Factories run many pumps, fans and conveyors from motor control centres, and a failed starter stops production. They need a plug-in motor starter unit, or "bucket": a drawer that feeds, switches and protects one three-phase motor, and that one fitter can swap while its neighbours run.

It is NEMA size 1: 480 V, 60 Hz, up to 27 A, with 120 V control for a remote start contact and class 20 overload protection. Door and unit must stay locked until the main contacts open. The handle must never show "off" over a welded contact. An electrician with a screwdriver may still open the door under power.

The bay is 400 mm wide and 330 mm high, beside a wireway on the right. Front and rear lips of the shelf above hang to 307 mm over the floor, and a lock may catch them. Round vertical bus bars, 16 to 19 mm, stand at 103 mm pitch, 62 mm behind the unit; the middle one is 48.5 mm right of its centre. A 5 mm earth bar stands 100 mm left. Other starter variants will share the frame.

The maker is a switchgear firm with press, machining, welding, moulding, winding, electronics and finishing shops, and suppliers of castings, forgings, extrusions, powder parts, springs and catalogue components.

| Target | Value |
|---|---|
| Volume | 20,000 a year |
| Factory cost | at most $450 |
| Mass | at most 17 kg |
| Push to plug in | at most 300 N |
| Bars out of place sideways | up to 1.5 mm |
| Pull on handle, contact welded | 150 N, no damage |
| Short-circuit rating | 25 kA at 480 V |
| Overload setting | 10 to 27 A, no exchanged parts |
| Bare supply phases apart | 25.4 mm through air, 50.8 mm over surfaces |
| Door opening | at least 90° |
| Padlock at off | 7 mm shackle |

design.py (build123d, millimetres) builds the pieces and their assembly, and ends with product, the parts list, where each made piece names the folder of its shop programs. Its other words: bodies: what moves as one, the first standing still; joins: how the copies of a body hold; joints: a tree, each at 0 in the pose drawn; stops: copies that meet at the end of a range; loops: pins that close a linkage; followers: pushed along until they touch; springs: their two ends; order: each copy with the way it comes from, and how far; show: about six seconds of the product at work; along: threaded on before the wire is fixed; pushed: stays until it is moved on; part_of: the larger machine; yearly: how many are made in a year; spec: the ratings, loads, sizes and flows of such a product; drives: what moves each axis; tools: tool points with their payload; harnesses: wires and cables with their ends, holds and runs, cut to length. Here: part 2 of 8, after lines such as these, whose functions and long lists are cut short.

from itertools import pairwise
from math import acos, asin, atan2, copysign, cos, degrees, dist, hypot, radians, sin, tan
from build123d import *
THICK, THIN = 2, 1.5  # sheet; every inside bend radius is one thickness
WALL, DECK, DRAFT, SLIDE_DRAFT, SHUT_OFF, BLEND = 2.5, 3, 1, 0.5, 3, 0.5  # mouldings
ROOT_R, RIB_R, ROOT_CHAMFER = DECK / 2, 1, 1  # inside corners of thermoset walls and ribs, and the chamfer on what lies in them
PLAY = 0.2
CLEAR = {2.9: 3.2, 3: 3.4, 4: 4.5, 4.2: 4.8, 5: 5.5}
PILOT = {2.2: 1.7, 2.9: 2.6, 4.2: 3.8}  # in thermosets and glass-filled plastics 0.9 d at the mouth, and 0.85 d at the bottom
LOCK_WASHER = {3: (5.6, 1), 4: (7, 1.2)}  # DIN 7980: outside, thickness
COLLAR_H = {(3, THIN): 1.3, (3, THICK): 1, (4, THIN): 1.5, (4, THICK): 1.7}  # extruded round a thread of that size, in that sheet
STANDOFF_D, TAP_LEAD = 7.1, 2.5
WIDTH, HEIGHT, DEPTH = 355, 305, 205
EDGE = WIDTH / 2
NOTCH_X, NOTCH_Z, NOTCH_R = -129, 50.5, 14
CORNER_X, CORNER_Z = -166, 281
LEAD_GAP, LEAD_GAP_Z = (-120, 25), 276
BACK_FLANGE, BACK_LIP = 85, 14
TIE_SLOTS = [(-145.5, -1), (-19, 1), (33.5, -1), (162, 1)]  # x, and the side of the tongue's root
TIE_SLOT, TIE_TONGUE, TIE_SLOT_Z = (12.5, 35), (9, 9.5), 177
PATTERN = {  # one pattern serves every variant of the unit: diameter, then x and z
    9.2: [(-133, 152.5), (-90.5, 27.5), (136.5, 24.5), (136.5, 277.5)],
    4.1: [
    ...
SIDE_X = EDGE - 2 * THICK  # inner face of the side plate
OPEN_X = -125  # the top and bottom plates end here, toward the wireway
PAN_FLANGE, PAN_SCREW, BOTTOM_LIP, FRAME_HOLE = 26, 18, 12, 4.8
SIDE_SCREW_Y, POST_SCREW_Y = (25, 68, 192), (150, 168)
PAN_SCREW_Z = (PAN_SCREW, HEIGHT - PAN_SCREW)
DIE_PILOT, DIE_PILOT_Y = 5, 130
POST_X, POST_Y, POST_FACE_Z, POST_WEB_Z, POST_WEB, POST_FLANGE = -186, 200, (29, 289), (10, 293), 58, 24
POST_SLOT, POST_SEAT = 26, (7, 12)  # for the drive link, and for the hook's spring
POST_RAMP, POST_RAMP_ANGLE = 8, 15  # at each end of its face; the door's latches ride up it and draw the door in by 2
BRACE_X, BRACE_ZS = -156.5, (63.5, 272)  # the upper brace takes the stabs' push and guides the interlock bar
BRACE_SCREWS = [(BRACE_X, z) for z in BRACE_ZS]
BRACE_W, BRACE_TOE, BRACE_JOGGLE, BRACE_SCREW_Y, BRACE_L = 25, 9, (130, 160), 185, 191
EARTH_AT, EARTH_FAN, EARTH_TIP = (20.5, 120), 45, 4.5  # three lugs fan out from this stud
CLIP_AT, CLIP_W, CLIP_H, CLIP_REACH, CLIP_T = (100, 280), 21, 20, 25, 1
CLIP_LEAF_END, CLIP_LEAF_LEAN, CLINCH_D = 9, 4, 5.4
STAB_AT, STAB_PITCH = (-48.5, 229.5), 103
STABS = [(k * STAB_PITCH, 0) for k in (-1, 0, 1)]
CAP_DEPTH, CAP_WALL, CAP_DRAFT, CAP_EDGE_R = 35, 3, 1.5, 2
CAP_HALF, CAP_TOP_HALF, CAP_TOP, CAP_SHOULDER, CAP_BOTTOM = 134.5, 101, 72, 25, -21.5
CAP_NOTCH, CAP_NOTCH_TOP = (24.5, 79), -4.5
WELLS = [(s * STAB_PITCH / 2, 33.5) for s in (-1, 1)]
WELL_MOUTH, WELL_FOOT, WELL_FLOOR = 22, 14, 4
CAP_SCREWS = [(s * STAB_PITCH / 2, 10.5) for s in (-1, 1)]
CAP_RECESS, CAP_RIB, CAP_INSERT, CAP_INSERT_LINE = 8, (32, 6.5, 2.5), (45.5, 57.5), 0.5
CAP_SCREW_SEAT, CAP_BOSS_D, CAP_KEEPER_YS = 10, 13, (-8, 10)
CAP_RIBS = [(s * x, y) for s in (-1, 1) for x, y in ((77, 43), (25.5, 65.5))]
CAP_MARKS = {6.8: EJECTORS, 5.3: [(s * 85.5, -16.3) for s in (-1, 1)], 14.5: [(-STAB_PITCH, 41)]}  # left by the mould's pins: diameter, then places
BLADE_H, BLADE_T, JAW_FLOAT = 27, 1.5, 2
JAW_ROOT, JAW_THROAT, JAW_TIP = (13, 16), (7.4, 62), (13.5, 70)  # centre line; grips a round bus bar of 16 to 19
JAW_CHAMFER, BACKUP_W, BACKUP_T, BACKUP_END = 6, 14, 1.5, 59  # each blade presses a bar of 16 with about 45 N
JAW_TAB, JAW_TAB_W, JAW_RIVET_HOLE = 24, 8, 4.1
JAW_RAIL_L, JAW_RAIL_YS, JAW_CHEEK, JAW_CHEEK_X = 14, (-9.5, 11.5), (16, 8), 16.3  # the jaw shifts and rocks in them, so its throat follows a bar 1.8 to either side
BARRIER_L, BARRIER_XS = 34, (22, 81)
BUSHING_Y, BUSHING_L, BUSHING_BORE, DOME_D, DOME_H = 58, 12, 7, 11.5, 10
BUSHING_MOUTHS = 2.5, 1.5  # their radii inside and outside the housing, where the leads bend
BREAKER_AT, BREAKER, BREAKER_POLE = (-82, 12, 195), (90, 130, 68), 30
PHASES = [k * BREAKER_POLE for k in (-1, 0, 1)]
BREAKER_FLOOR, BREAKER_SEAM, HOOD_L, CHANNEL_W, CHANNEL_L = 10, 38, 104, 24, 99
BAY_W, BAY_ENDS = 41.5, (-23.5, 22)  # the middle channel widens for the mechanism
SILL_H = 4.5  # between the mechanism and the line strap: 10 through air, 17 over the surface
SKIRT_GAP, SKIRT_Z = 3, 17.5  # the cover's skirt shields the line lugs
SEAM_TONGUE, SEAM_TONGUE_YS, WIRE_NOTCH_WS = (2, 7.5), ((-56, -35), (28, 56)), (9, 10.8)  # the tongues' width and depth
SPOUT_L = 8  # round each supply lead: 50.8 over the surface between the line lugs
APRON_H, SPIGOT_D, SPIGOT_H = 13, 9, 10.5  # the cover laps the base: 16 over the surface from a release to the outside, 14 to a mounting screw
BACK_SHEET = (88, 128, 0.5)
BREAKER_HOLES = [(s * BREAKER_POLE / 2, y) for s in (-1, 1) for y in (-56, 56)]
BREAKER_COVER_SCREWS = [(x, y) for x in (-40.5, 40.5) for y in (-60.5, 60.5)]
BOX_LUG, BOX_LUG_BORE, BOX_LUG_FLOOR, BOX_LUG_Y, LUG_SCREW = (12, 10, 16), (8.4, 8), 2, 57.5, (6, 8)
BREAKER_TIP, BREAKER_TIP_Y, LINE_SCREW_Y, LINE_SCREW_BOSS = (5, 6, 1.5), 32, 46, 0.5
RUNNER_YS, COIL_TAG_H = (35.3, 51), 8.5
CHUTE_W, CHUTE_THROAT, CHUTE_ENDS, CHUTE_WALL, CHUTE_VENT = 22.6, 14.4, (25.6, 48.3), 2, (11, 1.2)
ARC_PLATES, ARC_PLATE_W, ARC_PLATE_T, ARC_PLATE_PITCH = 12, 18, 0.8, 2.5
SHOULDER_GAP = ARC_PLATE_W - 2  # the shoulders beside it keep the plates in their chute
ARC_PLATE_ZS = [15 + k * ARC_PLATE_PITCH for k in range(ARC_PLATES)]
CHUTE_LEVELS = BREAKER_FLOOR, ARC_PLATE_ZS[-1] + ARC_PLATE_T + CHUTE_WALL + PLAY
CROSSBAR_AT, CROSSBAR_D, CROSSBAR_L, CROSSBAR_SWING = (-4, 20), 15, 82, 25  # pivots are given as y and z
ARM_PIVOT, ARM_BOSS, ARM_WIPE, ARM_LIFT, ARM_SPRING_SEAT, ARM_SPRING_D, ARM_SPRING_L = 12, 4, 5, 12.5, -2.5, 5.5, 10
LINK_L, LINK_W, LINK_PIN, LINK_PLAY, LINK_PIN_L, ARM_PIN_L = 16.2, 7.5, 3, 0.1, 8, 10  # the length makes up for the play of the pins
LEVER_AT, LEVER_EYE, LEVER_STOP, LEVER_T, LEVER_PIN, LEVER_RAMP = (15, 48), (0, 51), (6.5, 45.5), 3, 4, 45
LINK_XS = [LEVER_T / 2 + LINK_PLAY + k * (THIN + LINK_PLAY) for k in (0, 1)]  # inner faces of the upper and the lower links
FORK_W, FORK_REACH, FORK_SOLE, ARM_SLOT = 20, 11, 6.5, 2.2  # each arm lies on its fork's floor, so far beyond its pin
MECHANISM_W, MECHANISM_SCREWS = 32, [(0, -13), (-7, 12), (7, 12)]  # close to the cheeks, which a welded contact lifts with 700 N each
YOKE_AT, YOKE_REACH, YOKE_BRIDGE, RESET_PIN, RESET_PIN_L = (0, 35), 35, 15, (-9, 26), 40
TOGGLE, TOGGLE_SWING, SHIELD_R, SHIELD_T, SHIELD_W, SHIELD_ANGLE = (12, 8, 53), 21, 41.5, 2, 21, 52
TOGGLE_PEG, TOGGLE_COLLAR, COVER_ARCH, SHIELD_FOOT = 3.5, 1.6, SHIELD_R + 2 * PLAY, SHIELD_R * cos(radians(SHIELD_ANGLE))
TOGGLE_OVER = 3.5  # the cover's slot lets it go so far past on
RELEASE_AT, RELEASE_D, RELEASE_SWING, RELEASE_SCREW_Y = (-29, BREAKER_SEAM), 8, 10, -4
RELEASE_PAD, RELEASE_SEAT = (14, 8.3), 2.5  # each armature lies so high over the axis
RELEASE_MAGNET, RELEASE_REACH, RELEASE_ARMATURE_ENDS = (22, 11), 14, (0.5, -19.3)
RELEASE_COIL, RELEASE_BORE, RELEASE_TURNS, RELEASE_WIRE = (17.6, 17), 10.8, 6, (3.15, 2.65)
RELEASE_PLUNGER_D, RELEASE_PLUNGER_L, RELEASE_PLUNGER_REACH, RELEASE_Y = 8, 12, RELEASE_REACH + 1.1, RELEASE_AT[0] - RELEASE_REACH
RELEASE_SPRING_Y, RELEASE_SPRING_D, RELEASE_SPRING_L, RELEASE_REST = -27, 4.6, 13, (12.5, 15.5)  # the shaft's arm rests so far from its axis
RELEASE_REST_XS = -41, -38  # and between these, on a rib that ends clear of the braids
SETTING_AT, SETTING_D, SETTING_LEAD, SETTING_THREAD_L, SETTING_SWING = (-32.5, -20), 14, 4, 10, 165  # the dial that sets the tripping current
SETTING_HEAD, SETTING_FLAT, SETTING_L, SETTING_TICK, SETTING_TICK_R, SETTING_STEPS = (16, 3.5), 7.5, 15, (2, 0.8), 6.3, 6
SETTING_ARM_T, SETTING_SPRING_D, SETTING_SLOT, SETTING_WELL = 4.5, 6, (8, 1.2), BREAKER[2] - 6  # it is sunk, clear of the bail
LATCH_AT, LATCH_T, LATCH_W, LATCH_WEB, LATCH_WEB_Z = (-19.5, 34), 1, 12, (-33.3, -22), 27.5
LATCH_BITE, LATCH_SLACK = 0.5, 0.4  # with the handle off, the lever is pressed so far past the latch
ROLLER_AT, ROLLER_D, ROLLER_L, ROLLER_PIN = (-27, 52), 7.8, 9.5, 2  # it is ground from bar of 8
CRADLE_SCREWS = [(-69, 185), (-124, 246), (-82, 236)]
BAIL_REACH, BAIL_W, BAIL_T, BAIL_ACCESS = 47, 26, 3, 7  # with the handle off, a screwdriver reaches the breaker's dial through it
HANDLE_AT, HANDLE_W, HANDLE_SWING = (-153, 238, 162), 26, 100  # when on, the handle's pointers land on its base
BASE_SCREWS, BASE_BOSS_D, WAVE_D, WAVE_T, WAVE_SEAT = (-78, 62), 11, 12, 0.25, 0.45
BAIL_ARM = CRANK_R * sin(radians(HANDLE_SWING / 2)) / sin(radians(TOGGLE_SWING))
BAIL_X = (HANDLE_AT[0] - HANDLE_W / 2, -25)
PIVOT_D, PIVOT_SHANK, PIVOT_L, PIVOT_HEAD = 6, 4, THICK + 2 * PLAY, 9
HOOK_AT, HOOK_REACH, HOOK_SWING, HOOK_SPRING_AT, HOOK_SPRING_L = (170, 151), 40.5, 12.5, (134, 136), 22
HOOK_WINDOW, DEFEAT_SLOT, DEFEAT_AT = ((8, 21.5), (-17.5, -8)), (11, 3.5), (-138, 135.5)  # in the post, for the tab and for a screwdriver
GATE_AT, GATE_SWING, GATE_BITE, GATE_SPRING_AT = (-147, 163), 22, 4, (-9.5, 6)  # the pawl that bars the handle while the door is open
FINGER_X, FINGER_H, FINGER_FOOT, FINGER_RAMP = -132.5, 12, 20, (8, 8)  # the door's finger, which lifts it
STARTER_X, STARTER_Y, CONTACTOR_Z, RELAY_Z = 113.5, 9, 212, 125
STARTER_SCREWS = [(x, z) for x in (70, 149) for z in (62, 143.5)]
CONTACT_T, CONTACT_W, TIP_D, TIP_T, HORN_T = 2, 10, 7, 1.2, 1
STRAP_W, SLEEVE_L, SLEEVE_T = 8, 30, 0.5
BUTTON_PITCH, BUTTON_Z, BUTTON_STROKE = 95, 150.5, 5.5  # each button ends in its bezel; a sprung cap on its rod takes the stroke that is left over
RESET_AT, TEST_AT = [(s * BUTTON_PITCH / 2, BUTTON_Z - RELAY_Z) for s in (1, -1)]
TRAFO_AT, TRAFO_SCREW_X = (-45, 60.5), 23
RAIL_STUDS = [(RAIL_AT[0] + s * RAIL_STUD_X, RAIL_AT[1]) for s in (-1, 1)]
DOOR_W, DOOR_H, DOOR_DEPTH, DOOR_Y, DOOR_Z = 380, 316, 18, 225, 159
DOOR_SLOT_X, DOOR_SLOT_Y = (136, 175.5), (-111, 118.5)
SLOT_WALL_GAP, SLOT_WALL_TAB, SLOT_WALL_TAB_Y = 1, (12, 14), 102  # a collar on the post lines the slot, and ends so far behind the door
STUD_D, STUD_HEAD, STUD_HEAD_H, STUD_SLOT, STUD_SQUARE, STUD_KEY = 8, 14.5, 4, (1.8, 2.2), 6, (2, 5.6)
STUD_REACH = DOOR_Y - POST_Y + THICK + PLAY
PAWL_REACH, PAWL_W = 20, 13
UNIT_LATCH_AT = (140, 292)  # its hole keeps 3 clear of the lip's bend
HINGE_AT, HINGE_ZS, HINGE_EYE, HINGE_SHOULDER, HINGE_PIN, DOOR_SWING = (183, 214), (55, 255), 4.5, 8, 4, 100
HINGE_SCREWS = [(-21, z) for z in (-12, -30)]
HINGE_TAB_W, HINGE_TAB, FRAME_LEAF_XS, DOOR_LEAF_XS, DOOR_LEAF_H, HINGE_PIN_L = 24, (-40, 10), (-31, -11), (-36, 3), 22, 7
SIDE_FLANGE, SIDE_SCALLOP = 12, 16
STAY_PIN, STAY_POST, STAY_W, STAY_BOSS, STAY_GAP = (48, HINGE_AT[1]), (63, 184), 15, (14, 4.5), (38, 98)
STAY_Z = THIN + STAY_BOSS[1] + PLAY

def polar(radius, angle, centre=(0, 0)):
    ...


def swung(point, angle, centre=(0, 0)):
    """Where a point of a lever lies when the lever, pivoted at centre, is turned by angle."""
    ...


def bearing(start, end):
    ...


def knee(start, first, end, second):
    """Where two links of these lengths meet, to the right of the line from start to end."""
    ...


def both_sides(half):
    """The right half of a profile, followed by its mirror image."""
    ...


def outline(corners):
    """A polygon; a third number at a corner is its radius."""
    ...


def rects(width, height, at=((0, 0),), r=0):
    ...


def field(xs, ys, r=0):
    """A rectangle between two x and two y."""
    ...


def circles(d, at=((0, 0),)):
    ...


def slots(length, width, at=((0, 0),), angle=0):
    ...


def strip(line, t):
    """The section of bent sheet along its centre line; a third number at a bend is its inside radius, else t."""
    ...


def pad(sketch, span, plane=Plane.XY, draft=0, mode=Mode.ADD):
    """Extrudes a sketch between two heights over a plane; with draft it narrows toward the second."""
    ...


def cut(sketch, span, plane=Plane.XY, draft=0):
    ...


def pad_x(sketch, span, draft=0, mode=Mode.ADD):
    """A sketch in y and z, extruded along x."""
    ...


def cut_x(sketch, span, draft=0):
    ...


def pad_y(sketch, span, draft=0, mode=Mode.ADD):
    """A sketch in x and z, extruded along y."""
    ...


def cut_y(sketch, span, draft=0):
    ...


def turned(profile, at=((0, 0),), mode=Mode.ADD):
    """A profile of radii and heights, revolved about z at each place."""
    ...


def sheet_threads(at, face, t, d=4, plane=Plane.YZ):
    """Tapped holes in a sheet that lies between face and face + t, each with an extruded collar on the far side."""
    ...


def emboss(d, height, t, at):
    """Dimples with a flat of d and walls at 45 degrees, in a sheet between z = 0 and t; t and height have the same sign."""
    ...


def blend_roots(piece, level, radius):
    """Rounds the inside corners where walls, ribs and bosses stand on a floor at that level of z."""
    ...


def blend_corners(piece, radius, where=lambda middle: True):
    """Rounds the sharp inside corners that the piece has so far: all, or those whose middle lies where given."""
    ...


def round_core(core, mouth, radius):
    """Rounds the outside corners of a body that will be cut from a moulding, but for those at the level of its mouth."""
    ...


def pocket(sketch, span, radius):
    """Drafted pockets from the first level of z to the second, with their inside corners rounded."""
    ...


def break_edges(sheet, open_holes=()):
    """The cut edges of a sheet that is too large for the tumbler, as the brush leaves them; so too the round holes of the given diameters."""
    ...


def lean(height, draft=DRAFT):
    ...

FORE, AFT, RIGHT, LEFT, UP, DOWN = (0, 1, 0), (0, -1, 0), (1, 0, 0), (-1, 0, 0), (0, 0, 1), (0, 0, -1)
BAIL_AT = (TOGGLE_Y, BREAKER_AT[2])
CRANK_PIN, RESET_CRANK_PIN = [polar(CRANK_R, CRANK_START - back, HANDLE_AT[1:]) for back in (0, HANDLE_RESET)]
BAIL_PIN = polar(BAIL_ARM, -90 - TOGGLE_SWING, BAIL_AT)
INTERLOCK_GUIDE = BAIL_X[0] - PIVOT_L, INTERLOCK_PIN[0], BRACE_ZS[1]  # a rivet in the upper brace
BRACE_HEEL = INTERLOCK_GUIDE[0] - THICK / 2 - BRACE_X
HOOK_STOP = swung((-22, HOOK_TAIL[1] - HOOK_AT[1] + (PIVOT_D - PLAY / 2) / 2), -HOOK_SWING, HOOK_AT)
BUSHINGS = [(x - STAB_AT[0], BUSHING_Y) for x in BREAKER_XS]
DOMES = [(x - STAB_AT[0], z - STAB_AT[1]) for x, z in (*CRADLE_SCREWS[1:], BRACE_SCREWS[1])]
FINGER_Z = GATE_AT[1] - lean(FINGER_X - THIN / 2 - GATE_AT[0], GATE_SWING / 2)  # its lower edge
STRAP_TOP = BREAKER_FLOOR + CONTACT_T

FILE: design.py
RELEASE_H = RELEASE_AT[1] - STRAP_TOP + swung((RELEASE_ARMATURE_ENDS[1], RELEASE_SEAT), RELEASE_SWING)[1]
# The lever's nose stands square to the line from the latch's pivot to its roller, so its 71 N neither open nor shut the latch
LATCH_LEAN = bearing(LATCH_AT, ROLLER_AT) - 90
LEVER_NOSE, LEVER_NOTCH = [swung((y, -ROLLER_D / 2 - LATCH_SLACK), LATCH_LEAN, ROLLER_AT) for y in (-LATCH_BITE, 2)]
LATCH_SWING = bearing(LATCH_AT, knee(LEVER_AT, dist(LEVER_AT, LEVER_NOSE) + ROLLER_D / 2, LATCH_AT, dist(LATCH_AT, ROLLER_AT))) - 90 - LATCH_LEAN

# At reset the yoke's pin presses the lever's nose 2 past the latch; the eccentric takes out the frame's tolerances, and play and flexing take 0.6
TOGGLE_RESET = bearing(BAIL_AT, BAIL_PIN) - bearing(BAIL_AT, knee(BAIL_AT, BAIL_ARM, RESET_CRANK_PIN, dist(CRANK_PIN, BAIL_PIN)))
PIN_OFF, PIN_RESET = [swung(RESET_PIN, TOGGLE_SWING + more, YOKE_AT) for more in (0, TOGGLE_RESET)]
RAMP_OFFSET = dist(LEVER_AT, PIN_OFF) * cos(radians(bearing(LEVER_AT, PIN_OFF) - LEVER_RAMP))
LEVER_RESET = bearing(LEVER_AT, PIN_RESET) - LEVER_RAMP - degrees(acos(RAMP_OFFSET / dist(LEVER_AT, PIN_RESET)))


# ================================================================ Frame
def latch_hole(at, start):
    """The hole of a quarter-turn stud; its key runs in the notch from start through 90 degrees."""
    half, reach = STUD_KEY[0] / 2, STUD_KEY[1] + 0.4
    with BuildSketch() as hole:
        Circle(reach)
        add(field((-half, reach), (-half, reach)), mode=Mode.INTERSECT)
        Circle((STUD_D + PLAY) / 2)
    return Pos(*at) * Rot(0, 0, start) * hole.sketch


def tie_slot(x, root):
    (w, h), (reach, tongue) = TIE_SLOT, TIE_TONGUE
    upper = [(-w / 2, h / 2, 1.2), (w / 2, h / 2, 1.2), (w / 2, tongue / 2, 1), (w / 2 - reach, tongue / 2, 1.5)]
    return outline([(x + root * u, TIE_SLOT_Z + s * v, r) for s in (1, -1) for u, v, r in upper[::s]])


def make_back_plate(brushed=True):
    """The paint is masked off under the whole foot of the ground clip, and round the earth stud."""
    bend, mid = 2 * THICK, THICK / 2
    right, top = EDGE - bend, HEIGHT - bend
    tapped = [*STARTER_SCREWS, *CRADLE_SCREWS, *BRACE_SCREWS, EARTH_AT, *[(TRAFO_AT[0] + s * TRAFO_SCREW_X, TRAFO_AT[1]) for s in (-1, 1)]]
    with BuildPart() as plate:
        pad_y(outline([
            (NOTCH_X, 0, 3), (right, 0), (right, top), (LEAD_GAP[1], top), (LEAD_GAP[1], LEAD_GAP_Z, 3), (LEAD_GAP[0], LEAD_GAP_Z, 3),
            (LEAD_GAP[0], top), (CORNER_X, top), (-EDGE, CORNER_Z, 3), (-EDGE, NOTCH_Z, 3), (NOTCH_X, NOTCH_Z, NOTCH_R),
        ]), (0, THICK))
        pad(strip([(right - 1, mid), (EDGE - mid, mid), (EDGE - mid, BACK_FLANGE)], THICK), (0, top))
        pad_x(outline([(bend, top), (BACK_FLANGE, top), (BACK_FLANGE, HEIGHT, 2), (bend, HEIGHT, 1)]), (EDGE - THICK, EDGE))
        for span in ((CORNER_X, LEAD_GAP[0]), (LEAD_GAP[1], right - THICK)):  # the corner between lip and flange has a bend relief
            pad_x(strip([(mid, top - 1), (mid, HEIGHT - mid), (BACK_LIP, HEIGHT - mid)], THICK), span)
        for x, root in TIE_SLOTS:
            cut_y(tie_slot(x, root), (0, THICK))
        for d, places in PATTERN.items():
            cut_y(circles(d, places), (0, THICK))
        cut_y(circles(5, tapped), (0, THICK))  # 2.5 turns in the plain sheet; each bears 2.5 kN
        sheet_threads([(STAB_AT[0] + x, STAB_AT[1] + y) for x, y in WELLS], 0, -THICK, plane=Plane.XZ)
        cut_y(circles(CLEAR[4], [CLIP_AT]), (0, THICK))
        cut_x(circles(FRAME_HOLE, [(y, z) for y in SIDE_SCREW_Y[:2] for z in PAN_SCREW_Z]), (EDGE - THICK, EDGE))
        if brushed:
            break_edges(plate, PATTERN)
    return plate.part


def make_side_plate(brushed=True):
    """Its front edge folds inward, and widens into a tab for each hinge."""
    mid, front, face = THICK / 2, DEPTH - 3 * THICK, (DEPTH - THICK, DEPTH)
    tabs = [[level + z for z in HINGE_TAB] for level in HINGE_ZS]
    with BuildPart() as plate:
        pad(field((2 * THICK + 1, front), (0, HEIGHT - 1), 3), (0, THICK))
        for width, span in ((HINGE_TAB_W, tabs[0]), (SIDE_FLANGE, (tabs[0][1], tabs[1][0])), (HINGE_TAB_W, tabs[1])):
            pad_y(strip([(front - 1, mid), (DEPTH - mid, mid), (DEPTH - mid, THICK - width)], THICK), span)
        sheet_threads([(level + z, HINGE_AT[0] + x - SIDE_X) for level in HINGE_ZS for x, z in HINGE_SCREWS], DEPTH, -THICK)
        cut_x(circles(SIDE_SCALLOP, [(BUTTON_Z, STARTER_X - TEST_AT[0] - SIDE_X)]), face)  # clears the test button
        cut(circles(FRAME_HOLE, [(y, z) for y in SIDE_SCREW_Y for z in PAN_SCREW_Z]), (0, THICK))
        if brushed:
            break_edges(plate)
    return plate.part


def pan(start, way, lip, t=THIN):
    """A plate with its outer face on z = 0, two side flanges and a front lip, which turn up (way 1) or down (-1)."""
    bend, mid, corner = 2 * t, t / 2, 4 * THIN  # each corner is cut back past the bends
    left, right = OPEN_X + mid, SIDE_X - mid
    pad_y(strip([(left, way * PAN_FLANGE), (left, way * mid), (right, way * mid), (right, way * PAN_FLANGE)], t), (start, DEPTH - corner))
    pad_x(strip([(DEPTH - 3 * bend, way * mid), (DEPTH - mid, way * mid), (DEPTH - mid, way * lip)], t), (OPEN_X + corner, SIDE_X - corner))
    sheet_threads([(y, way * PAN_SCREW) for y in SIDE_SCREW_Y], SIDE_X, -t)
    sheet_threads([(y, way * PAN_SCREW) for y in POST_SCREW_Y], OPEN_X, t)


def make_top_plate(brushed=True):
    start = BACK_LIP + 0.5
    with BuildPart() as plate:
        pan(start, -1, PAN_FLANGE, THICK)  # the push on the stabs bends its flange
        pad(field((LEAD_GAP[0] + 0.5, LEAD_GAP[1] - 0.5), (0, start + 2), 1), (-THICK, 0))
        cut(rects(2 * PAWL_REACH, THICK + 1.5, [(UNIT_LATCH_AT[0], DEPTH - STUD_REACH - THICK / 2)], 1), (-THICK, 0))
        cut_x(circles(DIE_PILOT, [(DIE_PILOT_Y, -PAN_SCREW)]), (SIDE_X - THICK, SIDE_X))  # leads the strip through the die
        cut_y(latch_hole((UNIT_LATCH_AT[0], UNIT_LATCH_AT[1] - HEIGHT), 90), (DEPTH - THICK, DEPTH))
        if brushed:
            break_edges(plate)
    return plate.part


def make_bottom_plate(brushed=True):
    with BuildPart() as plate:
        pan(2 * THICK + 0.5, 1, BOTTOM_LIP)
        cut(circles(4, RAIL_STUDS), (0, THIN))
        emboss(*STAY_BOSS, THIN, [STAY_POST])
        cut(circles(PIVOT_SHANK + 0.1, [STAY_POST]), (0, STAY_Z))
        cut_y(field(STAY_GAP, (STAY_Z - 0.7, 2 * BOTTOM_LIP), 2), (DEPTH - THIN, DEPTH))  # the door's stay passes here
        if brushed:
            break_edges(plate)
    return plate.part


def spring_tang(x, seat, way):
    """The corners of a tang that stands on an edge and enters the hook's spring."""
    return [(x - 2.3, seat), (x - 1.6, seat + way * 4, 1), (x + 1.6, seat + way * 4, 1), (x + 2.3, seat)]

def make_handle_post():
    """A channel behind the door's slot, its face on y = 0."""
    mid, web = THICK / 2, (OPEN_X - THICK, OPEN_X)
    (low, high), arm, seat = POST_WEB_Z, HOOK_SPRING_AT[0] - POST_Y, HOOK_SPRING_AT[1]
    arm_end, under_arm = arm - POST_SEAT[0], seat - POST_SEAT[1]
    roots = POST_FACE_Z[0] + POST_RAMP, POST_FACE_Z[1] - POST_RAMP
    x, foot = [a + b for a, b in zip(GATE_AT, GATE_SPRING_AT)]
    head = foot + HOOK_SPRING_L
    window = [(x - 6, foot - 7, 1), (x - 6, head, 0.6), *spring_tang(x, head, -1), (x + 4.8, head, 0.6), (x + 4.8, foot, 4), (x + 3, foot - 7, 1)]  # for the pawl's spring
    with BuildPart() as post:
        pad(strip([(POST_X + mid, -POST_FLANGE), (POST_X + mid, -mid), (OPEN_X - mid, -mid), (OPEN_X - mid, -10)], THICK), (roots[0] + THICK, roots[1] - THICK))
        for root, s in zip(roots, (-1, 1)):
            ramp = [(-mid, root - 2 * s * THICK), (-mid, root), (lean(POST_RAMP, POST_RAMP_ANGLE) - mid, root + s * POST_RAMP)]
            pad_x(strip(ramp, THICK), (POST_X + 3 * THICK, OPEN_X - 5 * THICK))
        pad_x(outline([
            (-6, low, 3), (-6, high, 3), (-POST_WEB, high, 3), (-POST_WEB, seat, 2), *spring_tang(arm, seat, 1)[::-1],
            (arm_end, seat, 2), (arm_end, under_arm, 2), (-POST_WEB, under_arm, 2), (-POST_WEB, low, 3),
        ]), web)
        cut_x(circles(FRAME_HOLE, [(y - POST_Y, z) for y in POST_SCREW_Y for z in PAN_SCREW_Z]), web)
        cut_x(circles(PIVOT_SHANK + 0.1, [(y - POST_Y, z) for y, z in (HOOK_AT, HOOK_STOP)]), web)
        cut_x(circles(FRAME_HOLE, [(BRACE_SCREW_Y - POST_Y, z) for z in BRACE_ZS]), (POST_X, POST_X + THICK))
        cut_y(circles(CLEAR[5], [(HANDLE_AT[0], HANDLE_AT[2] + z) for z in BASE_SCREWS]), (-THICK, 0))
        cut_y(rects(BAIL_T + 1.6, POST_SLOT, [(BAIL_X[0] - 2 * PLAY - BAIL_T / 2, CRANK_PIN[1])], 1), (-THICK, 0))
        cut_y(outline(window) + circles(PIVOT_SHANK + 0.1, [GATE_AT]), (-THICK, 0))
        cut_y(field((FINGER_X - 3, FINGER_X + 1.4), (FINGER_Z - 1.5, FINGER_Z + FINGER_H + 1.5), 1), (-THICK, 0))
        cut_y(slots(*DEFEAT_SLOT, [DEFEAT_AT], 90), (-THICK, 0))
        cut_x(Pos(HOOK_AT[0] - POST_Y, HOOK_AT[1]) * field(*HOOK_WINDOW, 1), web)
    return post.part


def make_slot_collar(brushed=True):
    """Two of these, spot welded to the post, wall in the door's slot. The origin lies on the post, behind the slot's middle."""
    mid, high, (reach, tab) = THIN / 2, DOOR_Y - THIN - SLOT_WALL_GAP - POST_Y, SLOT_WALL_TAB
    x, y = [(far - near) / 2 + mid for near, far in (DOOR_SLOT_X, DOOR_SLOT_Y)]
    with BuildPart() as collar:
        pad(strip([(x, mid + PLAY - y), (x, y), (-x - mid, y)], THIN), (0, high))
        for middle in (-SLOT_WALL_TAB_Y, SLOT_WALL_TAB_Y):
            cut(rects(2 * THIN, tab + 2 * THIN, [(x, middle)]), (0, 3 * THIN))
            pad_y(strip([(x, 4 * THIN), (x, mid), (x - reach, mid)], THIN), (middle - tab / 2, middle + tab / 2))
        if brushed:
            break_edges(collar)
    return collar.part


def make_brace():
    x, mid = POST_X + THICK - BRACE_X, THICK / 2
    line = [(BRACE_TOE, mid), (BRACE_HEEL, mid), (BRACE_HEEL, BRACE_JOGGLE[0]), (x + mid, BRACE_JOGGLE[1]), (x + mid, BRACE_L)]
    with BuildPart() as brace:
        pad(strip(line, THICK), (-BRACE_W / 2, BRACE_W / 2))
        cut_y(circles(CLEAR[5]), (0, THICK))
        sheet_threads([(BRACE_SCREW_Y - THICK, 0)], x, THICK)
        cut_x(circles(PIVOT_SHANK + 0.1, [(INTERLOCK_GUIDE[1] - THICK, 0)]), (BRACE_HEEL - mid, BRACE_HEEL + mid))
    return brace.part


def make_ground_clip():
    """Two leaves fold inward and grip an earth bar about 5 thick."""
    side, top, leaf, curl = (CLIP_W - CLIP_T) / 2, CLIP_REACH - CLIP_T / 2, 2.8, 2.6  # each curl is two bends
    line = both_sides([(leaf - lean(top - CLIP_LEAF_END, CLIP_LEAF_LEAN), CLIP_LEAF_END), (leaf, top, curl), (side, top, curl), (side, CLIP_T / 2, 2 * CLIP_T)])
    with BuildPart() as clip:
        pad_y(strip(line, CLIP_T), (-CLIP_H / 2, CLIP_H / 2))
        cut(circles(CLINCH_D), (0, CLIP_T))  # for the clinch nut
    return clip.part


# ================================================================ Stabs
def stab_outline(inset=0):
    shape = outline(both_sides([
        (CAP_NOTCH[0], CAP_BOTTOM, 6), (CAP_NOTCH[0], CAP_NOTCH_TOP, 4), (CAP_NOTCH[1], CAP_NOTCH_TOP, 4), (CAP_NOTCH[1], CAP_BOTTOM, 6),
        (CAP_HALF, CAP_BOTTOM, 6), (CAP_HALF, CAP_SHOULDER, 6), (CAP_TOP_HALF, CAP_TOP, 6),
    ]))
    with BuildSketch() as sketch:
        add(shape)
        if inset:
            offset(amount=-inset)
    return sketch.sketch


def make_stab_cap():
    inner, low, high = CAP_DEPTH - CAP_WALL, -BLADE_H / 2, BLADE_H / 2 + JAW_FLOAT
    mouth, foot, slot = WELL_MOUTH / 2, WELL_FOOT / 2, 17
    bridge = 6.4  # narrow enough for the jaw's throat to pass
    boss_end = CAP_SCREW_SEAT + CAP_WALL
    insert = [field((inset - CAP_INSERT[0], CAP_INSERT[0] - inset), (CAP_INSERT[1] + inset, 2 * CAP_TOP + inset), 6 - inset) for inset in (0, CAP_INSERT_LINE)]
    with BuildPart() as cap:
        pad(stab_outline(), (0, CAP_DEPTH), draft=CAP_DRAFT)
        fillet(cap.edges().group_by(Axis.Z)[-1], CAP_EDGE_R)
        cut(stab_outline(CAP_WALL), (0, inner), draft=CAP_DRAFT)
        # Screw wells, and the bosses for the base's screws
        turned([(0, 0), (foot + 2, 0), (mouth + WALL, inner), (0, inner)], WELLS)
        pad(circles(CAP_BOSS_D, CAP_SCREWS), (inner, boss_end), draft=3)
        blend_roots(cap, inner, ROOT_R)
        turned([(0, 0), (CLEAR[4] / 2 + 0.1, 0), (CLEAR[4] / 2, WELL_FLOOR), (foot, WELL_FLOOR, 1), (mouth, CAP_DEPTH, 2.4),
                (mouth + 2.5, CAP_DEPTH), (mouth + 2.5, CAP_DEPTH + 1), (0, CAP_DEPTH + 1)], WELLS, Mode.SUBTRACT)
        turned([(0, boss_end), (PILOT[4.2] / 2, boss_end), (PILOT[4.2] / 2 - 0.15, CAP_DEPTH - CAP_RECESS), (3.5, CAP_DEPTH - CAP_RECESS),
                (4.5, CAP_DEPTH, 2), (7, CAP_DEPTH), (7, CAP_DEPTH + 1), (0, CAP_DEPTH + 1)], CAP_SCREWS, Mode.SUBTRACT)
        # Pockets: two slots beside a sunk bridge, whose keeper ribs trap the jaw
        for x, _ in STABS:
            pad(field((x - bridge, x + bridge), (CAP_BOTTOM + CAP_WALL, high + 1.5)), (inner, inner - CAP_WALL), draft=DRAFT)
        pad(rects(2 * bridge - 1, CAP_WALL, [(x, y) for x, _ in STABS for y in CAP_KEEPER_YS]), (inner - CAP_WALL, JAW_ROOT[1] + BLADE_T / 2 + PLAY), draft=DRAFT)
        blend_corners(cap, RIB_R, lambda middle: any(abs(middle.X - x) < 1 for x, _ in STABS))  # the bridges' ends and the ribs' flanks
        cut(rects(2 * bridge + 1, BLADE_H - 1.5, [(x, -0.75) for x, _ in STABS]), (CAP_DEPTH, inner))
        for x, _ in STABS:
            for s in (-1, 1):
                corners = [(bridge, low, 0), (slot, low, 1.5), (slot, high, 1.5), (8.5, high, 0), (bridge, high - 1.7, 0)]
                cut(outline([(x + s * u, v, r) for u, v, r in corners]), (CAP_DEPTH, inner))
        # Ribs, the line round the mould's insert, and ejector marks
        cut(insert[0] - insert[1], (CAP_DEPTH, CAP_DEPTH - 0.2))
        pad(slots(*CAP_RIB[:2], CAP_RIBS), (CAP_DEPTH, CAP_DEPTH + CAP_RIB[2]), draft=38)
        fillet(cap.edges().group_by(Axis.Z)[-1], 1)
        for d, places in CAP_MARKS.items():
            cut(circles(d, places), (CAP_DEPTH, CAP_DEPTH - 0.3))
    return cap.part


def make_stab_base():
    rail_top, bore, rim = JAW_ROOT[1] - BLADE_T / 2 - PLAY, BUSHING_BORE / 2, BUSHING_BORE
    cheeks = [(x + s * JAW_CHEEK_X, JAW_FLOAT / 2) for x, _ in STABS for s in (-1, 1)]
    with BuildPart() as base:
        pad(stab_outline(CAP_WALL + PLAY), (0, CAP_WALL), draft=CAP_DRAFT)
        pad(field([x - STAB_AT[0] + s for x, s in zip(LEAD_GAP, (0.5, -0.5))], (LEAD_GAP_Z - STAB_AT[1] + 0.5, CAP_TOP - 4), 3), (0, -THICK), draft=DRAFT)
        blend_roots(base, 0, BLEND)
        pad(circles(BUSHING_BORE + 2 * WALL, BUSHINGS), (-THICK, -BUSHING_L), draft=DRAFT)
        blend_roots(base, -THICK, RIB_R)
        turned([
            (0, CAP_WALL + 1), (rim, CAP_WALL + 1), (rim, CAP_WALL), (bore + lean(BUSHING_L + CAP_WALL), CAP_WALL, BUSHING_MOUTHS[0]),
            (bore, -BUSHING_L, BUSHING_MOUTHS[1]), (rim, -BUSHING_L), (rim, -BUSHING_L - 1), (0, -BUSHING_L - 1),
        ], BUSHINGS, Mode.SUBTRACT)
        cut(circles(WELL_FOOT + 5.4, WELLS), (0, CAP_WALL))
        pad(circles(CAP_BOSS_D + 2, CAP_SCREWS), (CAP_WALL, CAP_SCREW_SEAT + CAP_WALL), draft=2)
        cut(circles(9.6, CAP_SCREWS), (0, CAP_SCREW_SEAT), draft=2)
        cut(circles(CLEAR[4.2], CAP_SCREWS), (CAP_SCREW_SEAT, CAP_SCREW_SEAT + CAP_WALL))
        # Closed domes keep the tips of the cradle's and the brace's screws out of the live room
        pad(circles(DOME_D, DOMES), (CAP_WALL, DOME_H), draft=2)
        cut(circles(DOME_D - 2 * WALL, DOMES), (0, DOME_H - WALL), draft=2)
        # Rails and cheeks in which each jaw floats, and the barriers between the phases
        pad(rects(JAW_RAIL_L, CAP_WALL, [(x, y) for x, _ in STABS for y in JAW_RAIL_YS]), (CAP_WALL, rail_top), draft=DRAFT)
        pad(rects(CAP_WALL, JAW_CHEEK[0], cheeks), (CAP_WALL, rail_top + JAW_CHEEK[1]), draft=DRAFT)
        pad(rects(CAP_WALL, BARRIER_L, [(s * x, BARRIER_L / 2) for x in BARRIER_XS for s in (-1, 1)]), (CAP_WALL, CAP_DEPTH - CAP_WALL - 1), draft=DRAFT)
        blend_roots(base, CAP_WALL, WALL / 2)
        blend_roots(base, DOME_H - WALL, WALL / 2)
    return base.part


def make_stab_jaw():
    half = BLADE_H / 2
    with BuildPart() as jaw:
        pad_y(strip(both_sides([JAW_TIP, (*JAW_THROAT, 4), (*JAW_ROOT, 3 * BLADE_T)]), BLADE_T), (-half, half))
        for s in (-1, 1):  # chamfered corners, cut square to each flare
            way = Vector(s * (JAW_TIP[0] - JAW_THROAT[0]), 0, JAW_TIP[1] - JAW_THROAT[1])
            flare = Plane((s * JAW_TIP[0], 0, JAW_TIP[1]), x_dir=way, z_dir=way.cross(Vector(FORE)))
            for side in (-half, half):
                cut(outline([(-JAW_CHAMFER, side), (0, side), (0, side - copysign(JAW_CHAMFER, side))]), (-BLADE_T, BLADE_T), flare)
        root = (JAW_ROOT[1] - BLADE_T / 2, JAW_ROOT[1] + BLADE_T / 2)
        pad(field((-JAW_TAB_W / 2, JAW_TAB_W / 2), (0, JAW_TAB), 1), root)  # the lead is brazed to this tab
        cut(circles(JAW_RIVET_HOLE), root)
    return jaw.part


def make_backup_spring():
    slope = degrees(atan2(JAW_ROOT[0] - JAW_THROAT[0], JAW_THROAT[1] - JAW_ROOT[1]))
    apart = (BLADE_T + BACKUP_T) / 2
    root = (JAW_ROOT[0] + apart * tan(radians(45 + slope / 2)), JAW_ROOT[1] - apart)
    end = (root[0] - lean(BACKUP_END - root[1], slope), BACKUP_END)
    with BuildPart() as spring:
        pad_y(strip(both_sides([end, (*root, 4 * BLADE_T)]), BACKUP_T), (-BACKUP_W / 2, BACKUP_W / 2))
        cut(circles(JAW_RIVET_HOLE), (0, JAW_ROOT[1]))
    return spring.part


# ================================================================ Breaker: a three-pole motor circuit protector, 30 A
BAY_WALLS = [(s * BAY_W / 2, s * (BAY_W / 2 + DECK)) for s in (-1, 1)]
CROSSBAR_SLOTS = [(sum(wall) / 2, CROSSBAR_AT[0]) for wall in BAY_WALLS]
LINE_SCREWS, LOAD_SCREWS = [[(x, y) for x in PHASES] for y in (LINE_SCREW_Y, RELEASE_Y)]


def breaker_channels():
    """The rooms of the three poles, at the seam between base and cover."""
    with BuildSketch() as rooms:
        add(rects(CHANNEL_W, CHANNEL_L, [(x, 0) for x in PHASES[::2]]) - field((-BAY_W / 2 - DECK, BAY_W / 2 + DECK), (BAY_ENDS[0] - DECK, BAY_ENDS[1] + DECK)))
        add(rects(CHANNEL_W, CHANNEL_L) + field((-BAY_W / 2, BAY_W / 2), BAY_ENDS))
    return rooms.sketch


def wire_notches():
    line, load = [rects(w, 12 + spout, [(x, s * (BREAKER[1] + spout) / 2) for x in PHASES]) for s, w, spout in zip((1, -1), WIRE_NOTCH_WS, (SPOUT_L, 0))]
    return line + load


def release_bearings():
    reach = BAY_W / 2 + DECK + 1
    cut_x(circles(RELEASE_D + PLAY, [RELEASE_AT]), (-reach, reach))


def seam_tongues(play=0):
    with BuildSketch() as tongues:
        for low, high in SEAM_TONGUE_YS:
            add(slots(high - low + 2 * play, SEAM_TONGUE[0] + 2 * play, [(s * BREAKER_POLE / 2, (low + high) / 2) for s in (-1, 1)], 90))
    return tongues.sketch


def line_tongues(play=0):
    """They close the seam between the line lugs, from the cover's spigots into the ribs of its skirt."""
    start, end = SEAM_TONGUE_YS[1][1], BREAKER[1] / 2 + DECK
    return rects(WALL + 2 * play, end - start, [(s * BREAKER_POLE / 2, (start + end) / 2) for s in (-1, 1)])


def make_breaker_base():
    (w, length, _), floor, seam = BREAKER, BREAKER_FLOOR, BREAKER_SEAM
    under, plinth, sill = floor - DECK, LATCH_WEB_Z - 3.5, BAY_ENDS[1] + DECK / 2
    ends = [(x, s) for x in PHASES for s in (-1, 1)]
    rest = field((-w / 2, RELEASE_REST_XS[1]), [RELEASE_AT[0] + y for y in RELEASE_REST])  # the release shaft's arm lies on it
    barriers = rects(DECK, length, [(s * BREAKER_POLE / 2, 0) for s in (-1, 1)])  # between the poles' screw heads
    sills = [(x, sill) for x in PHASES]
    gaps = rects(SHOULDER_GAP, 3 * DECK, sills)
    rooms = breaker_channels() - rects(w, DECK, [(0, sill)]) - rest
    cheek = WIRE_NOTCH_WS[0] / 2 + WALL
    spouts = [(x + side, length / 2 + out, ROOT_R) for x in PHASES for side, out in ((-cheek, 0), (-cheek, SPOUT_L), (cheek, SPOUT_L), (cheek, 0))]
    with BuildPart() as base:
        pad(outline(both_sides([(w / 2, length / 2, 3), (w / 2, -length / 2, 3)]) + spouts), (seam, 0), draft=DRAFT)
        chamfer(base.edges().group_by(Axis.Z)[-1], ROOT_CHAMFER)  # under the roots of the cover's aprons
        pocket(rects(w - 2 * DECK - 1, CHANNEL_L) - barriers, (0, under), ROOT_R)
        pad(circles(8, LINE_SCREWS), (under, under - LINE_SCREW_BOSS), draft=DRAFT)
        for room in rooms.faces():
            filled = room.center().Y > sill or abs(room.center().X) < 1  # the chutes and the mechanism reach into their rooms' corners
            pocket(room, (seam, floor), RIB_R if filled else ROOT_R)
        pad(circles(RELEASE_SPRING_D + 4, [(0, RELEASE_SPRING_Y)]), (floor, plinth), draft=0.5)
        fillet(base.edges(Select.LAST).group_by(Axis.Z)[0], RIB_R)
        # Each arm passes into its chute over a sill, between two shoulders
        pocket(gaps & breaker_channels(), (seam, floor + SILL_H), RIB_R)
        pad((rects(CHANNEL_W - 4 * PLAY, DECK, sills) - gaps) & breaker_channels(), (seam, ARC_PLATE_ZS[-1] + ARC_PLATE_T), draft=DRAFT)
        cut(circles(CLEAR[3], LINE_SCREWS) + circles(CLEAR[4], LOAD_SCREWS), (floor, under - LINE_SCREW_BOSS))
        cut(circles(CLEAR[3], MECHANISM_SCREWS), (floor, under))
        cut(circles(CLEAR[3] + THICK, MECHANISM_SCREWS), (floor, floor - COLLAR_H[3, THICK] - PLAY))
        # Each lug sits in a pocket; the notch beyond it lets the wire in and the arc's gas out
        pocket(rects(BOX_LUG[0] + 2.4, BOX_LUG[1] + 7.4, [(x, s * (BOX_LUG_Y - 3)) for x, s in ends]), (seam, floor), RIB_R)
        cut(rects(BOX_LUG[0] + 0.4, BOX_LUG[1] + 0.4, [(x, s * BOX_LUG_Y) for x, s in ends], BLEND), (seam, floor - BOX_LUG_FLOOR))
        cut(wire_notches(), (seam, floor), draft=SHUT_OFF)
        # Bearings, and the seat of the latch's spring in its plinth
        for wall, at in zip(BAY_WALLS, CROSSBAR_SLOTS):
            cut(rects(2 * DECK, CROSSBAR_D + 2, [at]), (seam, CROSSBAR_AT[1]), draft=DRAFT)
            cut_x(circles(CROSSBAR_D + PLAY, [CROSSBAR_AT]), (min(wall) - 1, max(wall) + 1))
        release_bearings()
        cut(circles(RELEASE_SPRING_D + 0.4, [(0, RELEASE_SPRING_Y)]), (plinth, LATCH_WEB_Z - RELEASE_SPRING_L), draft=0.5)
        cut(seam_tongues(PLAY), (seam, seam - SEAM_TONGUE[1] - PLAY), draft=2)
        cut(circles(SPIGOT_D + 2 * PLAY, BREAKER_HOLES), (seam, seam - SPIGOT_H - PLAY), draft=DRAFT)
        cut(line_tongues(PLAY), (seam, seam - SPIGOT_H - PLAY), draft=SHUT_OFF)
        for mouths in (seam_tongues(PLAY + BLEND), line_tongues(PLAY + BLEND), circles(SPIGOT_D + 2 * (PLAY + BLEND), BREAKER_HOLES)):
            cut(mouths, (seam, seam - 2 * BLEND), draft=45)  # under the roots of the cover's tongues and spigots
        cut(circles(CLEAR[4] + 0.6, BREAKER_HOLES), (seam, 0), draft=0.5)
        cut(circles(PILOT[2.9], BREAKER_COVER_SCREWS), (seam, seam - 8), draft=0.5)
    return base.part


def make_back_sheet():
    """It seals the live screw heads into the breaker's back."""
    with BuildPart() as sheet:
        pad(rects(*BACK_SHEET[:2], r=2) - circles(STANDOFF_D + 1, BREAKER_HOLES), (-BACK_SHEET[2], 0))
    return sheet.part


def breaker_hood(plan, radius, roof):
    """A drafted body on the seam, flat at the roof's level but for an arch of that radius about the toggle's pivot."""
    w, length, _ = BREAKER
    with BuildPart() as hood:
        pad(plan, (BREAKER_SEAM, YOKE_AT[1] + radius + 1), draft=DRAFT)
        pad_x(circles(2 * radius, [YOKE_AT]) + field((-length, length), (0, roof)), (-w, w), mode=Mode.INTERSECT)
    return hood.part


def cover_rooms():
    """The hollows of the breaker's cover: a rib across them holds the chutes down, and the left one leaves a boss for the setting dial."""
    (w, _, top), seam = BREAKER, BREAKER_SEAM
    left, middle, right = breaker_channels().faces().sort_by(Axis.X)
    with BuildPart() as rooms:
        pad(left + right, (seam, top - WALL), draft=DRAFT)
        cut(rects(BREAKER_POLE, SETTING_HEAD[0] + 2 * WALL, [(PHASES[0], SETTING_AT[1])]), (top - WALL, SETTING_WELL - SETTING_THREAD_L), draft=DRAFT)
        add(breaker_hood(middle, COVER_ARCH, top - WALL))
        cut(rects(w, WALL, [(0, CHUTE_ENDS[1] - CHUTE_WALL - WALL / 2)]), (top - WALL, CHUTE_LEVELS[1] + PLAY), draft=DRAFT)
        round_core(rooms, seam, WALL / 2)
    return rooms.part

def make_breaker_cover():
    (w, length, top), seam, arch = BREAKER, BREAKER_SEAM, COVER_ARCH
    on_stop = [swung((TOGGLE[1] / 2, reach), -TOGGLE_SWING - TOGGLE_OVER, YOKE_AT) for reach in (arch - 2, TOGGLE[2])]
    tip = swung((-TOGGLE[1] / 2, TOGGLE[2]), TOGGLE_SWING, YOKE_AT)
    off_end = [(tip[0] - 1, tip[1]), (tip[0], top - WALL)]  # passes over the toggle, and lets it go on to reset the latch
    skirt, half, apron = length / 2 + SPOUT_L + SKIRT_GAP, w / 2 - 2 * DECK, w / 2 + PLAY + WALL / 2
    ribs = [
        rects(WALL, reach + 1, [(s * x, skirt + PLAY + (1 - reach) / 2) for s in (-1, 1)])
        for x, reach in ((BREAKER_POLE / 2, SPOUT_L + SKIRT_GAP), (half - WALL / 2, SKIRT_GAP))
    ]
    with BuildPart() as tongues:  # on their piece of the deck
        pad(field((-BREAKER_POLE, BREAKER_POLE), (HOOD_L / 2, skirt)), (seam, seam + RIB_R))
        pad(line_tongues(), (seam, seam - SPIGOT_H), draft=SHUT_OFF)
        blend_roots(tongues, seam, BLEND)
    with BuildPart() as cover:
        pad(rects(2 * apron + WALL, length, r=3) + field((-half, half), (0, skirt + DECK), 1), (seam, seam + DECK), draft=DRAFT)
        pad(rects(w, HOOD_L, r=3), (seam, top), draft=DRAFT)
        fillet(cover.edges().group_by(Axis.Z)[-1], 1.5)
        add(breaker_hood(rects(BAY_W + 2 * DECK, CHANNEL_L - 11), arch + WALL, top - 1))
        blend_roots(cover, seam + DECK, ROOT_R)
        blend_corners(cover, WALL / 2, lambda middle: middle.Z > top - 1)
        # The skirt keeps fingers from the line lugs, which stay live, and turns each pole's gas away from the door
        pad(field((-half, half), (skirt, skirt + DECK), 1) + ribs, (seam, SKIRT_Z), draft=DRAFT)
        blend_corners(cover, RIB_R, lambda middle: abs(middle.X) < half - 2)
        # Aprons lap the seam along both sides
        pad(rects(WALL, length - 2 * DECK, [(s * apron, 0) for s in (-1, 1)]), (seam, seam - APRON_H), draft=DRAFT)
        blend_corners(cover, RIB_R, lambda middle: abs(middle.Y) < 1)
        add(cover_rooms(), mode=Mode.SUBTRACT)
        cut_x(outline(on_stop + off_end), (-TOGGLE[0] / 2 - 2 * PLAY, TOGGLE[0] / 2 + 2 * PLAY))
        # The well and thread of the setting dial, and its index mark
        pocket(circles(SETTING_HEAD[0] + 0.8, [SETTING_AT]), (top + WALL / 2, SETTING_WELL), PLAY)
        cut(circles(SETTING_D, [SETTING_AT]), (SETTING_WELL - SETTING_THREAD_L, top))
        cut(slots(*SETTING_TICK, [polar(SETTING_HEAD[0] / 2 + 2.5, -90, SETTING_AT)], 90), (top, top - 0.3))
        # Tongues close the seam between the poles, and the crossbar's bearings; spigots sleeve the mounting screws
        pad(seam_tongues(), (seam, seam - SEAM_TONGUE[1]), draft=2)
        pad(circles(SPIGOT_D, BREAKER_HOLES), (seam, seam - SPIGOT_H), draft=DRAFT)
        blend_corners(cover, BLEND, lambda middle: abs(middle.X) < BREAKER_POLE and abs(middle.Z - seam) < 0.01)
        add(tongues.part)
        for wall, at in zip(BAY_WALLS, CROSSBAR_SLOTS):
            pad(rects(DECK, CROSSBAR_D + 2 - 2 * PLAY, [at]), (seam, CROSSBAR_AT[1] + 3), draft=DRAFT)
            cut_x(circles(CROSSBAR_D + PLAY, [CROSSBAR_AT]), wall)
        release_bearings()
        cut(circles(CLEAR[4], BREAKER_HOLES) + circles(CLEAR[2.9], BREAKER_COVER_SCREWS), (seam - SPIGOT_H, seam + DECK))
        cut(circles(LUG_SCREW[0] - 0.5, [(x, s * BOX_LUG_Y) for x in PHASES for s in (-1, 1)]), (seam, seam + DECK))
        cut(circles(LOCK_WASHER[4][0] + 0.6, BREAKER_HOLES), (seam + DECK + ROOT_R, seam + DECK), draft=DRAFT)  # flat seats for the washers
    return cover.part


def make_line_strap():
    with BuildPart() as strap:
        pad(field((-STRAP_W / 2, STRAP_W / 2), (BREAKER_TIP_Y - 3.5, BOX_LUG_Y + BOX_LUG[1] / 2), 1), (0, CONTACT_T))
        cut(circles(CLEAR[3], [(0, LINE_SCREW_Y)]), (0, CONTACT_T))
    return strap.part


def make_arc_runner():
    """It lies flush with the fixed tip and leads the arc's root under the plates. It is also the nut of the strap's screw."""
    with BuildPart() as runner:
        pad(field((-STRAP_W / 2, STRAP_W / 2), RUNNER_YS, 1), (0, THIN))
        cut(circles(3, [(0, LINE_SCREW_Y)]), (0, THIN))
    return runner.part


def make_load_strap():
    """It runs along +y into its lug; the release coil's bottom turn is brazed to its upturned tag."""
    mid, tag = CONTACT_T / 2, -RELEASE_Y - (RELEASE_COIL[0] + CONTACT_T) / 2
    with BuildPart() as strap:
        pad_x(strip([(BOX_LUG_Y + BOX_LUG[1] / 2, mid), (tag, mid), (tag, COIL_TAG_H)], CONTACT_T), (-STRAP_W / 2, STRAP_W / 2))
        pad(rects(STRAP_W + 4, RELEASE_MAGNET[1], [(0, -RELEASE_Y)], 1), (0, CONTACT_T))
        cut(circles(CLEAR[4], [(0, -RELEASE_Y)]), (0, CONTACT_T))
    return strap.part


def box_lug_section():
    """The corners of the extrusion's outside and of its bore; the strap lies on z = 0."""
    (w, _, h), (bore_w, bore_h) = BOX_LUG, BOX_LUG_BORE
    return both_sides([(w / 2, -BOX_LUG_FLOOR), (w / 2, h - BOX_LUG_FLOOR)]), both_sides([(bore_w / 2, 0), (bore_w / 2, bore_h)])


def make_box_lug():
    outside, bore = box_lug_section()
    with BuildPart() as lug:
        pad_y(outline(outside) - outline(bore), (-BOX_LUG[1] / 2, BOX_LUG[1] / 2))
        cut(circles(LUG_SCREW[0]), (BOX_LUG_BORE[1], BOX_LUG[2]))
    return lug.part


def make_breaker_tip():
    w, length, t = BREAKER_TIP
    with BuildPart() as tip:
        pad(rects(w, length, r=1), (0, t))
        chamfer(tip.edges().group_by(Axis.Z)[-1], 0.4)
    return tip.part


def make_arc_chute():
    """A grooved channel that holds the plates; gas leaves between the middle ones."""
    (front, back), half = CHUTE_ENDS, CHUTE_W / 2
    depth, levels = (front, back - CHUTE_WALL), CHUTE_LEVELS
    with BuildPart() as chute:
        pad_y(field((-half, half), levels), CHUTE_ENDS, draft=SLIDE_DRAFT)
        chamfer(chute.edges(), ROOT_CHAMFER)
        cut_y(field((-CHUTE_THROAT / 2, CHUTE_THROAT / 2), (levels[0] - 2, levels[1] + 2)), depth, draft=SHUT_OFF)
        cut_y(rects(ARC_PLATE_W + 0.6, ARC_PLATE_T + 0.5, [(0, z + ARC_PLATE_T / 2) for z in ARC_PLATE_ZS]), depth, draft=SLIDE_DRAFT)
        cut_y(rects(*CHUTE_VENT, [(0, z + (ARC_PLATE_T + ARC_PLATE_PITCH) / 2) for z in ARC_PLATE_ZS[2:-2]]), (depth[1], back))
        cut_y(rects(STRAP_W + 0.6, 2 * (CONTACT_T + THIN + 2 * PLAY), [(0, BREAKER_FLOOR)]), (depth[1], back))
    return chute.part


def make_arc_plate():
    """The V draws the arc in, and the stack splits it into thirteen of about 30 V each."""
    half, front, back = ARC_PLATE_W / 2, CHUTE_ENDS[0], CHUTE_ENDS[1] - CHUTE_WALL
    with BuildPart() as plate:
        pad(outline([(0, BREAKER_TIP_Y + 10, 1), *both_sides([(4, BREAKER_TIP_Y + 4, 2), (5, front, 1), (half, front, 0.8), (half, back, 0.8)])]), (0, ARC_PLATE_T))
    return plate.part


def fork_slots(more=0):
    """The plan of the slots for the three arms, and for the lower links beside the middle one."""
    end = ARM_PIVOT + FORK_REACH + 1
    with BuildSketch() as plan:
        for x in PHASES:
            add(field((x - ARM_SLOT / 2 - more, x + ARM_SLOT / 2 + more), (ARM_PIVOT - 6.5 - more, end)))
        for s in (-1, 1):
            add(field((s * (LINK_XS[1] - LINK_PLAY - more), s * (LINK_XS[1] + THIN + PLAY + more)), (ARM_PIVOT - 6.5 - more, end)))
    return plan.sketch
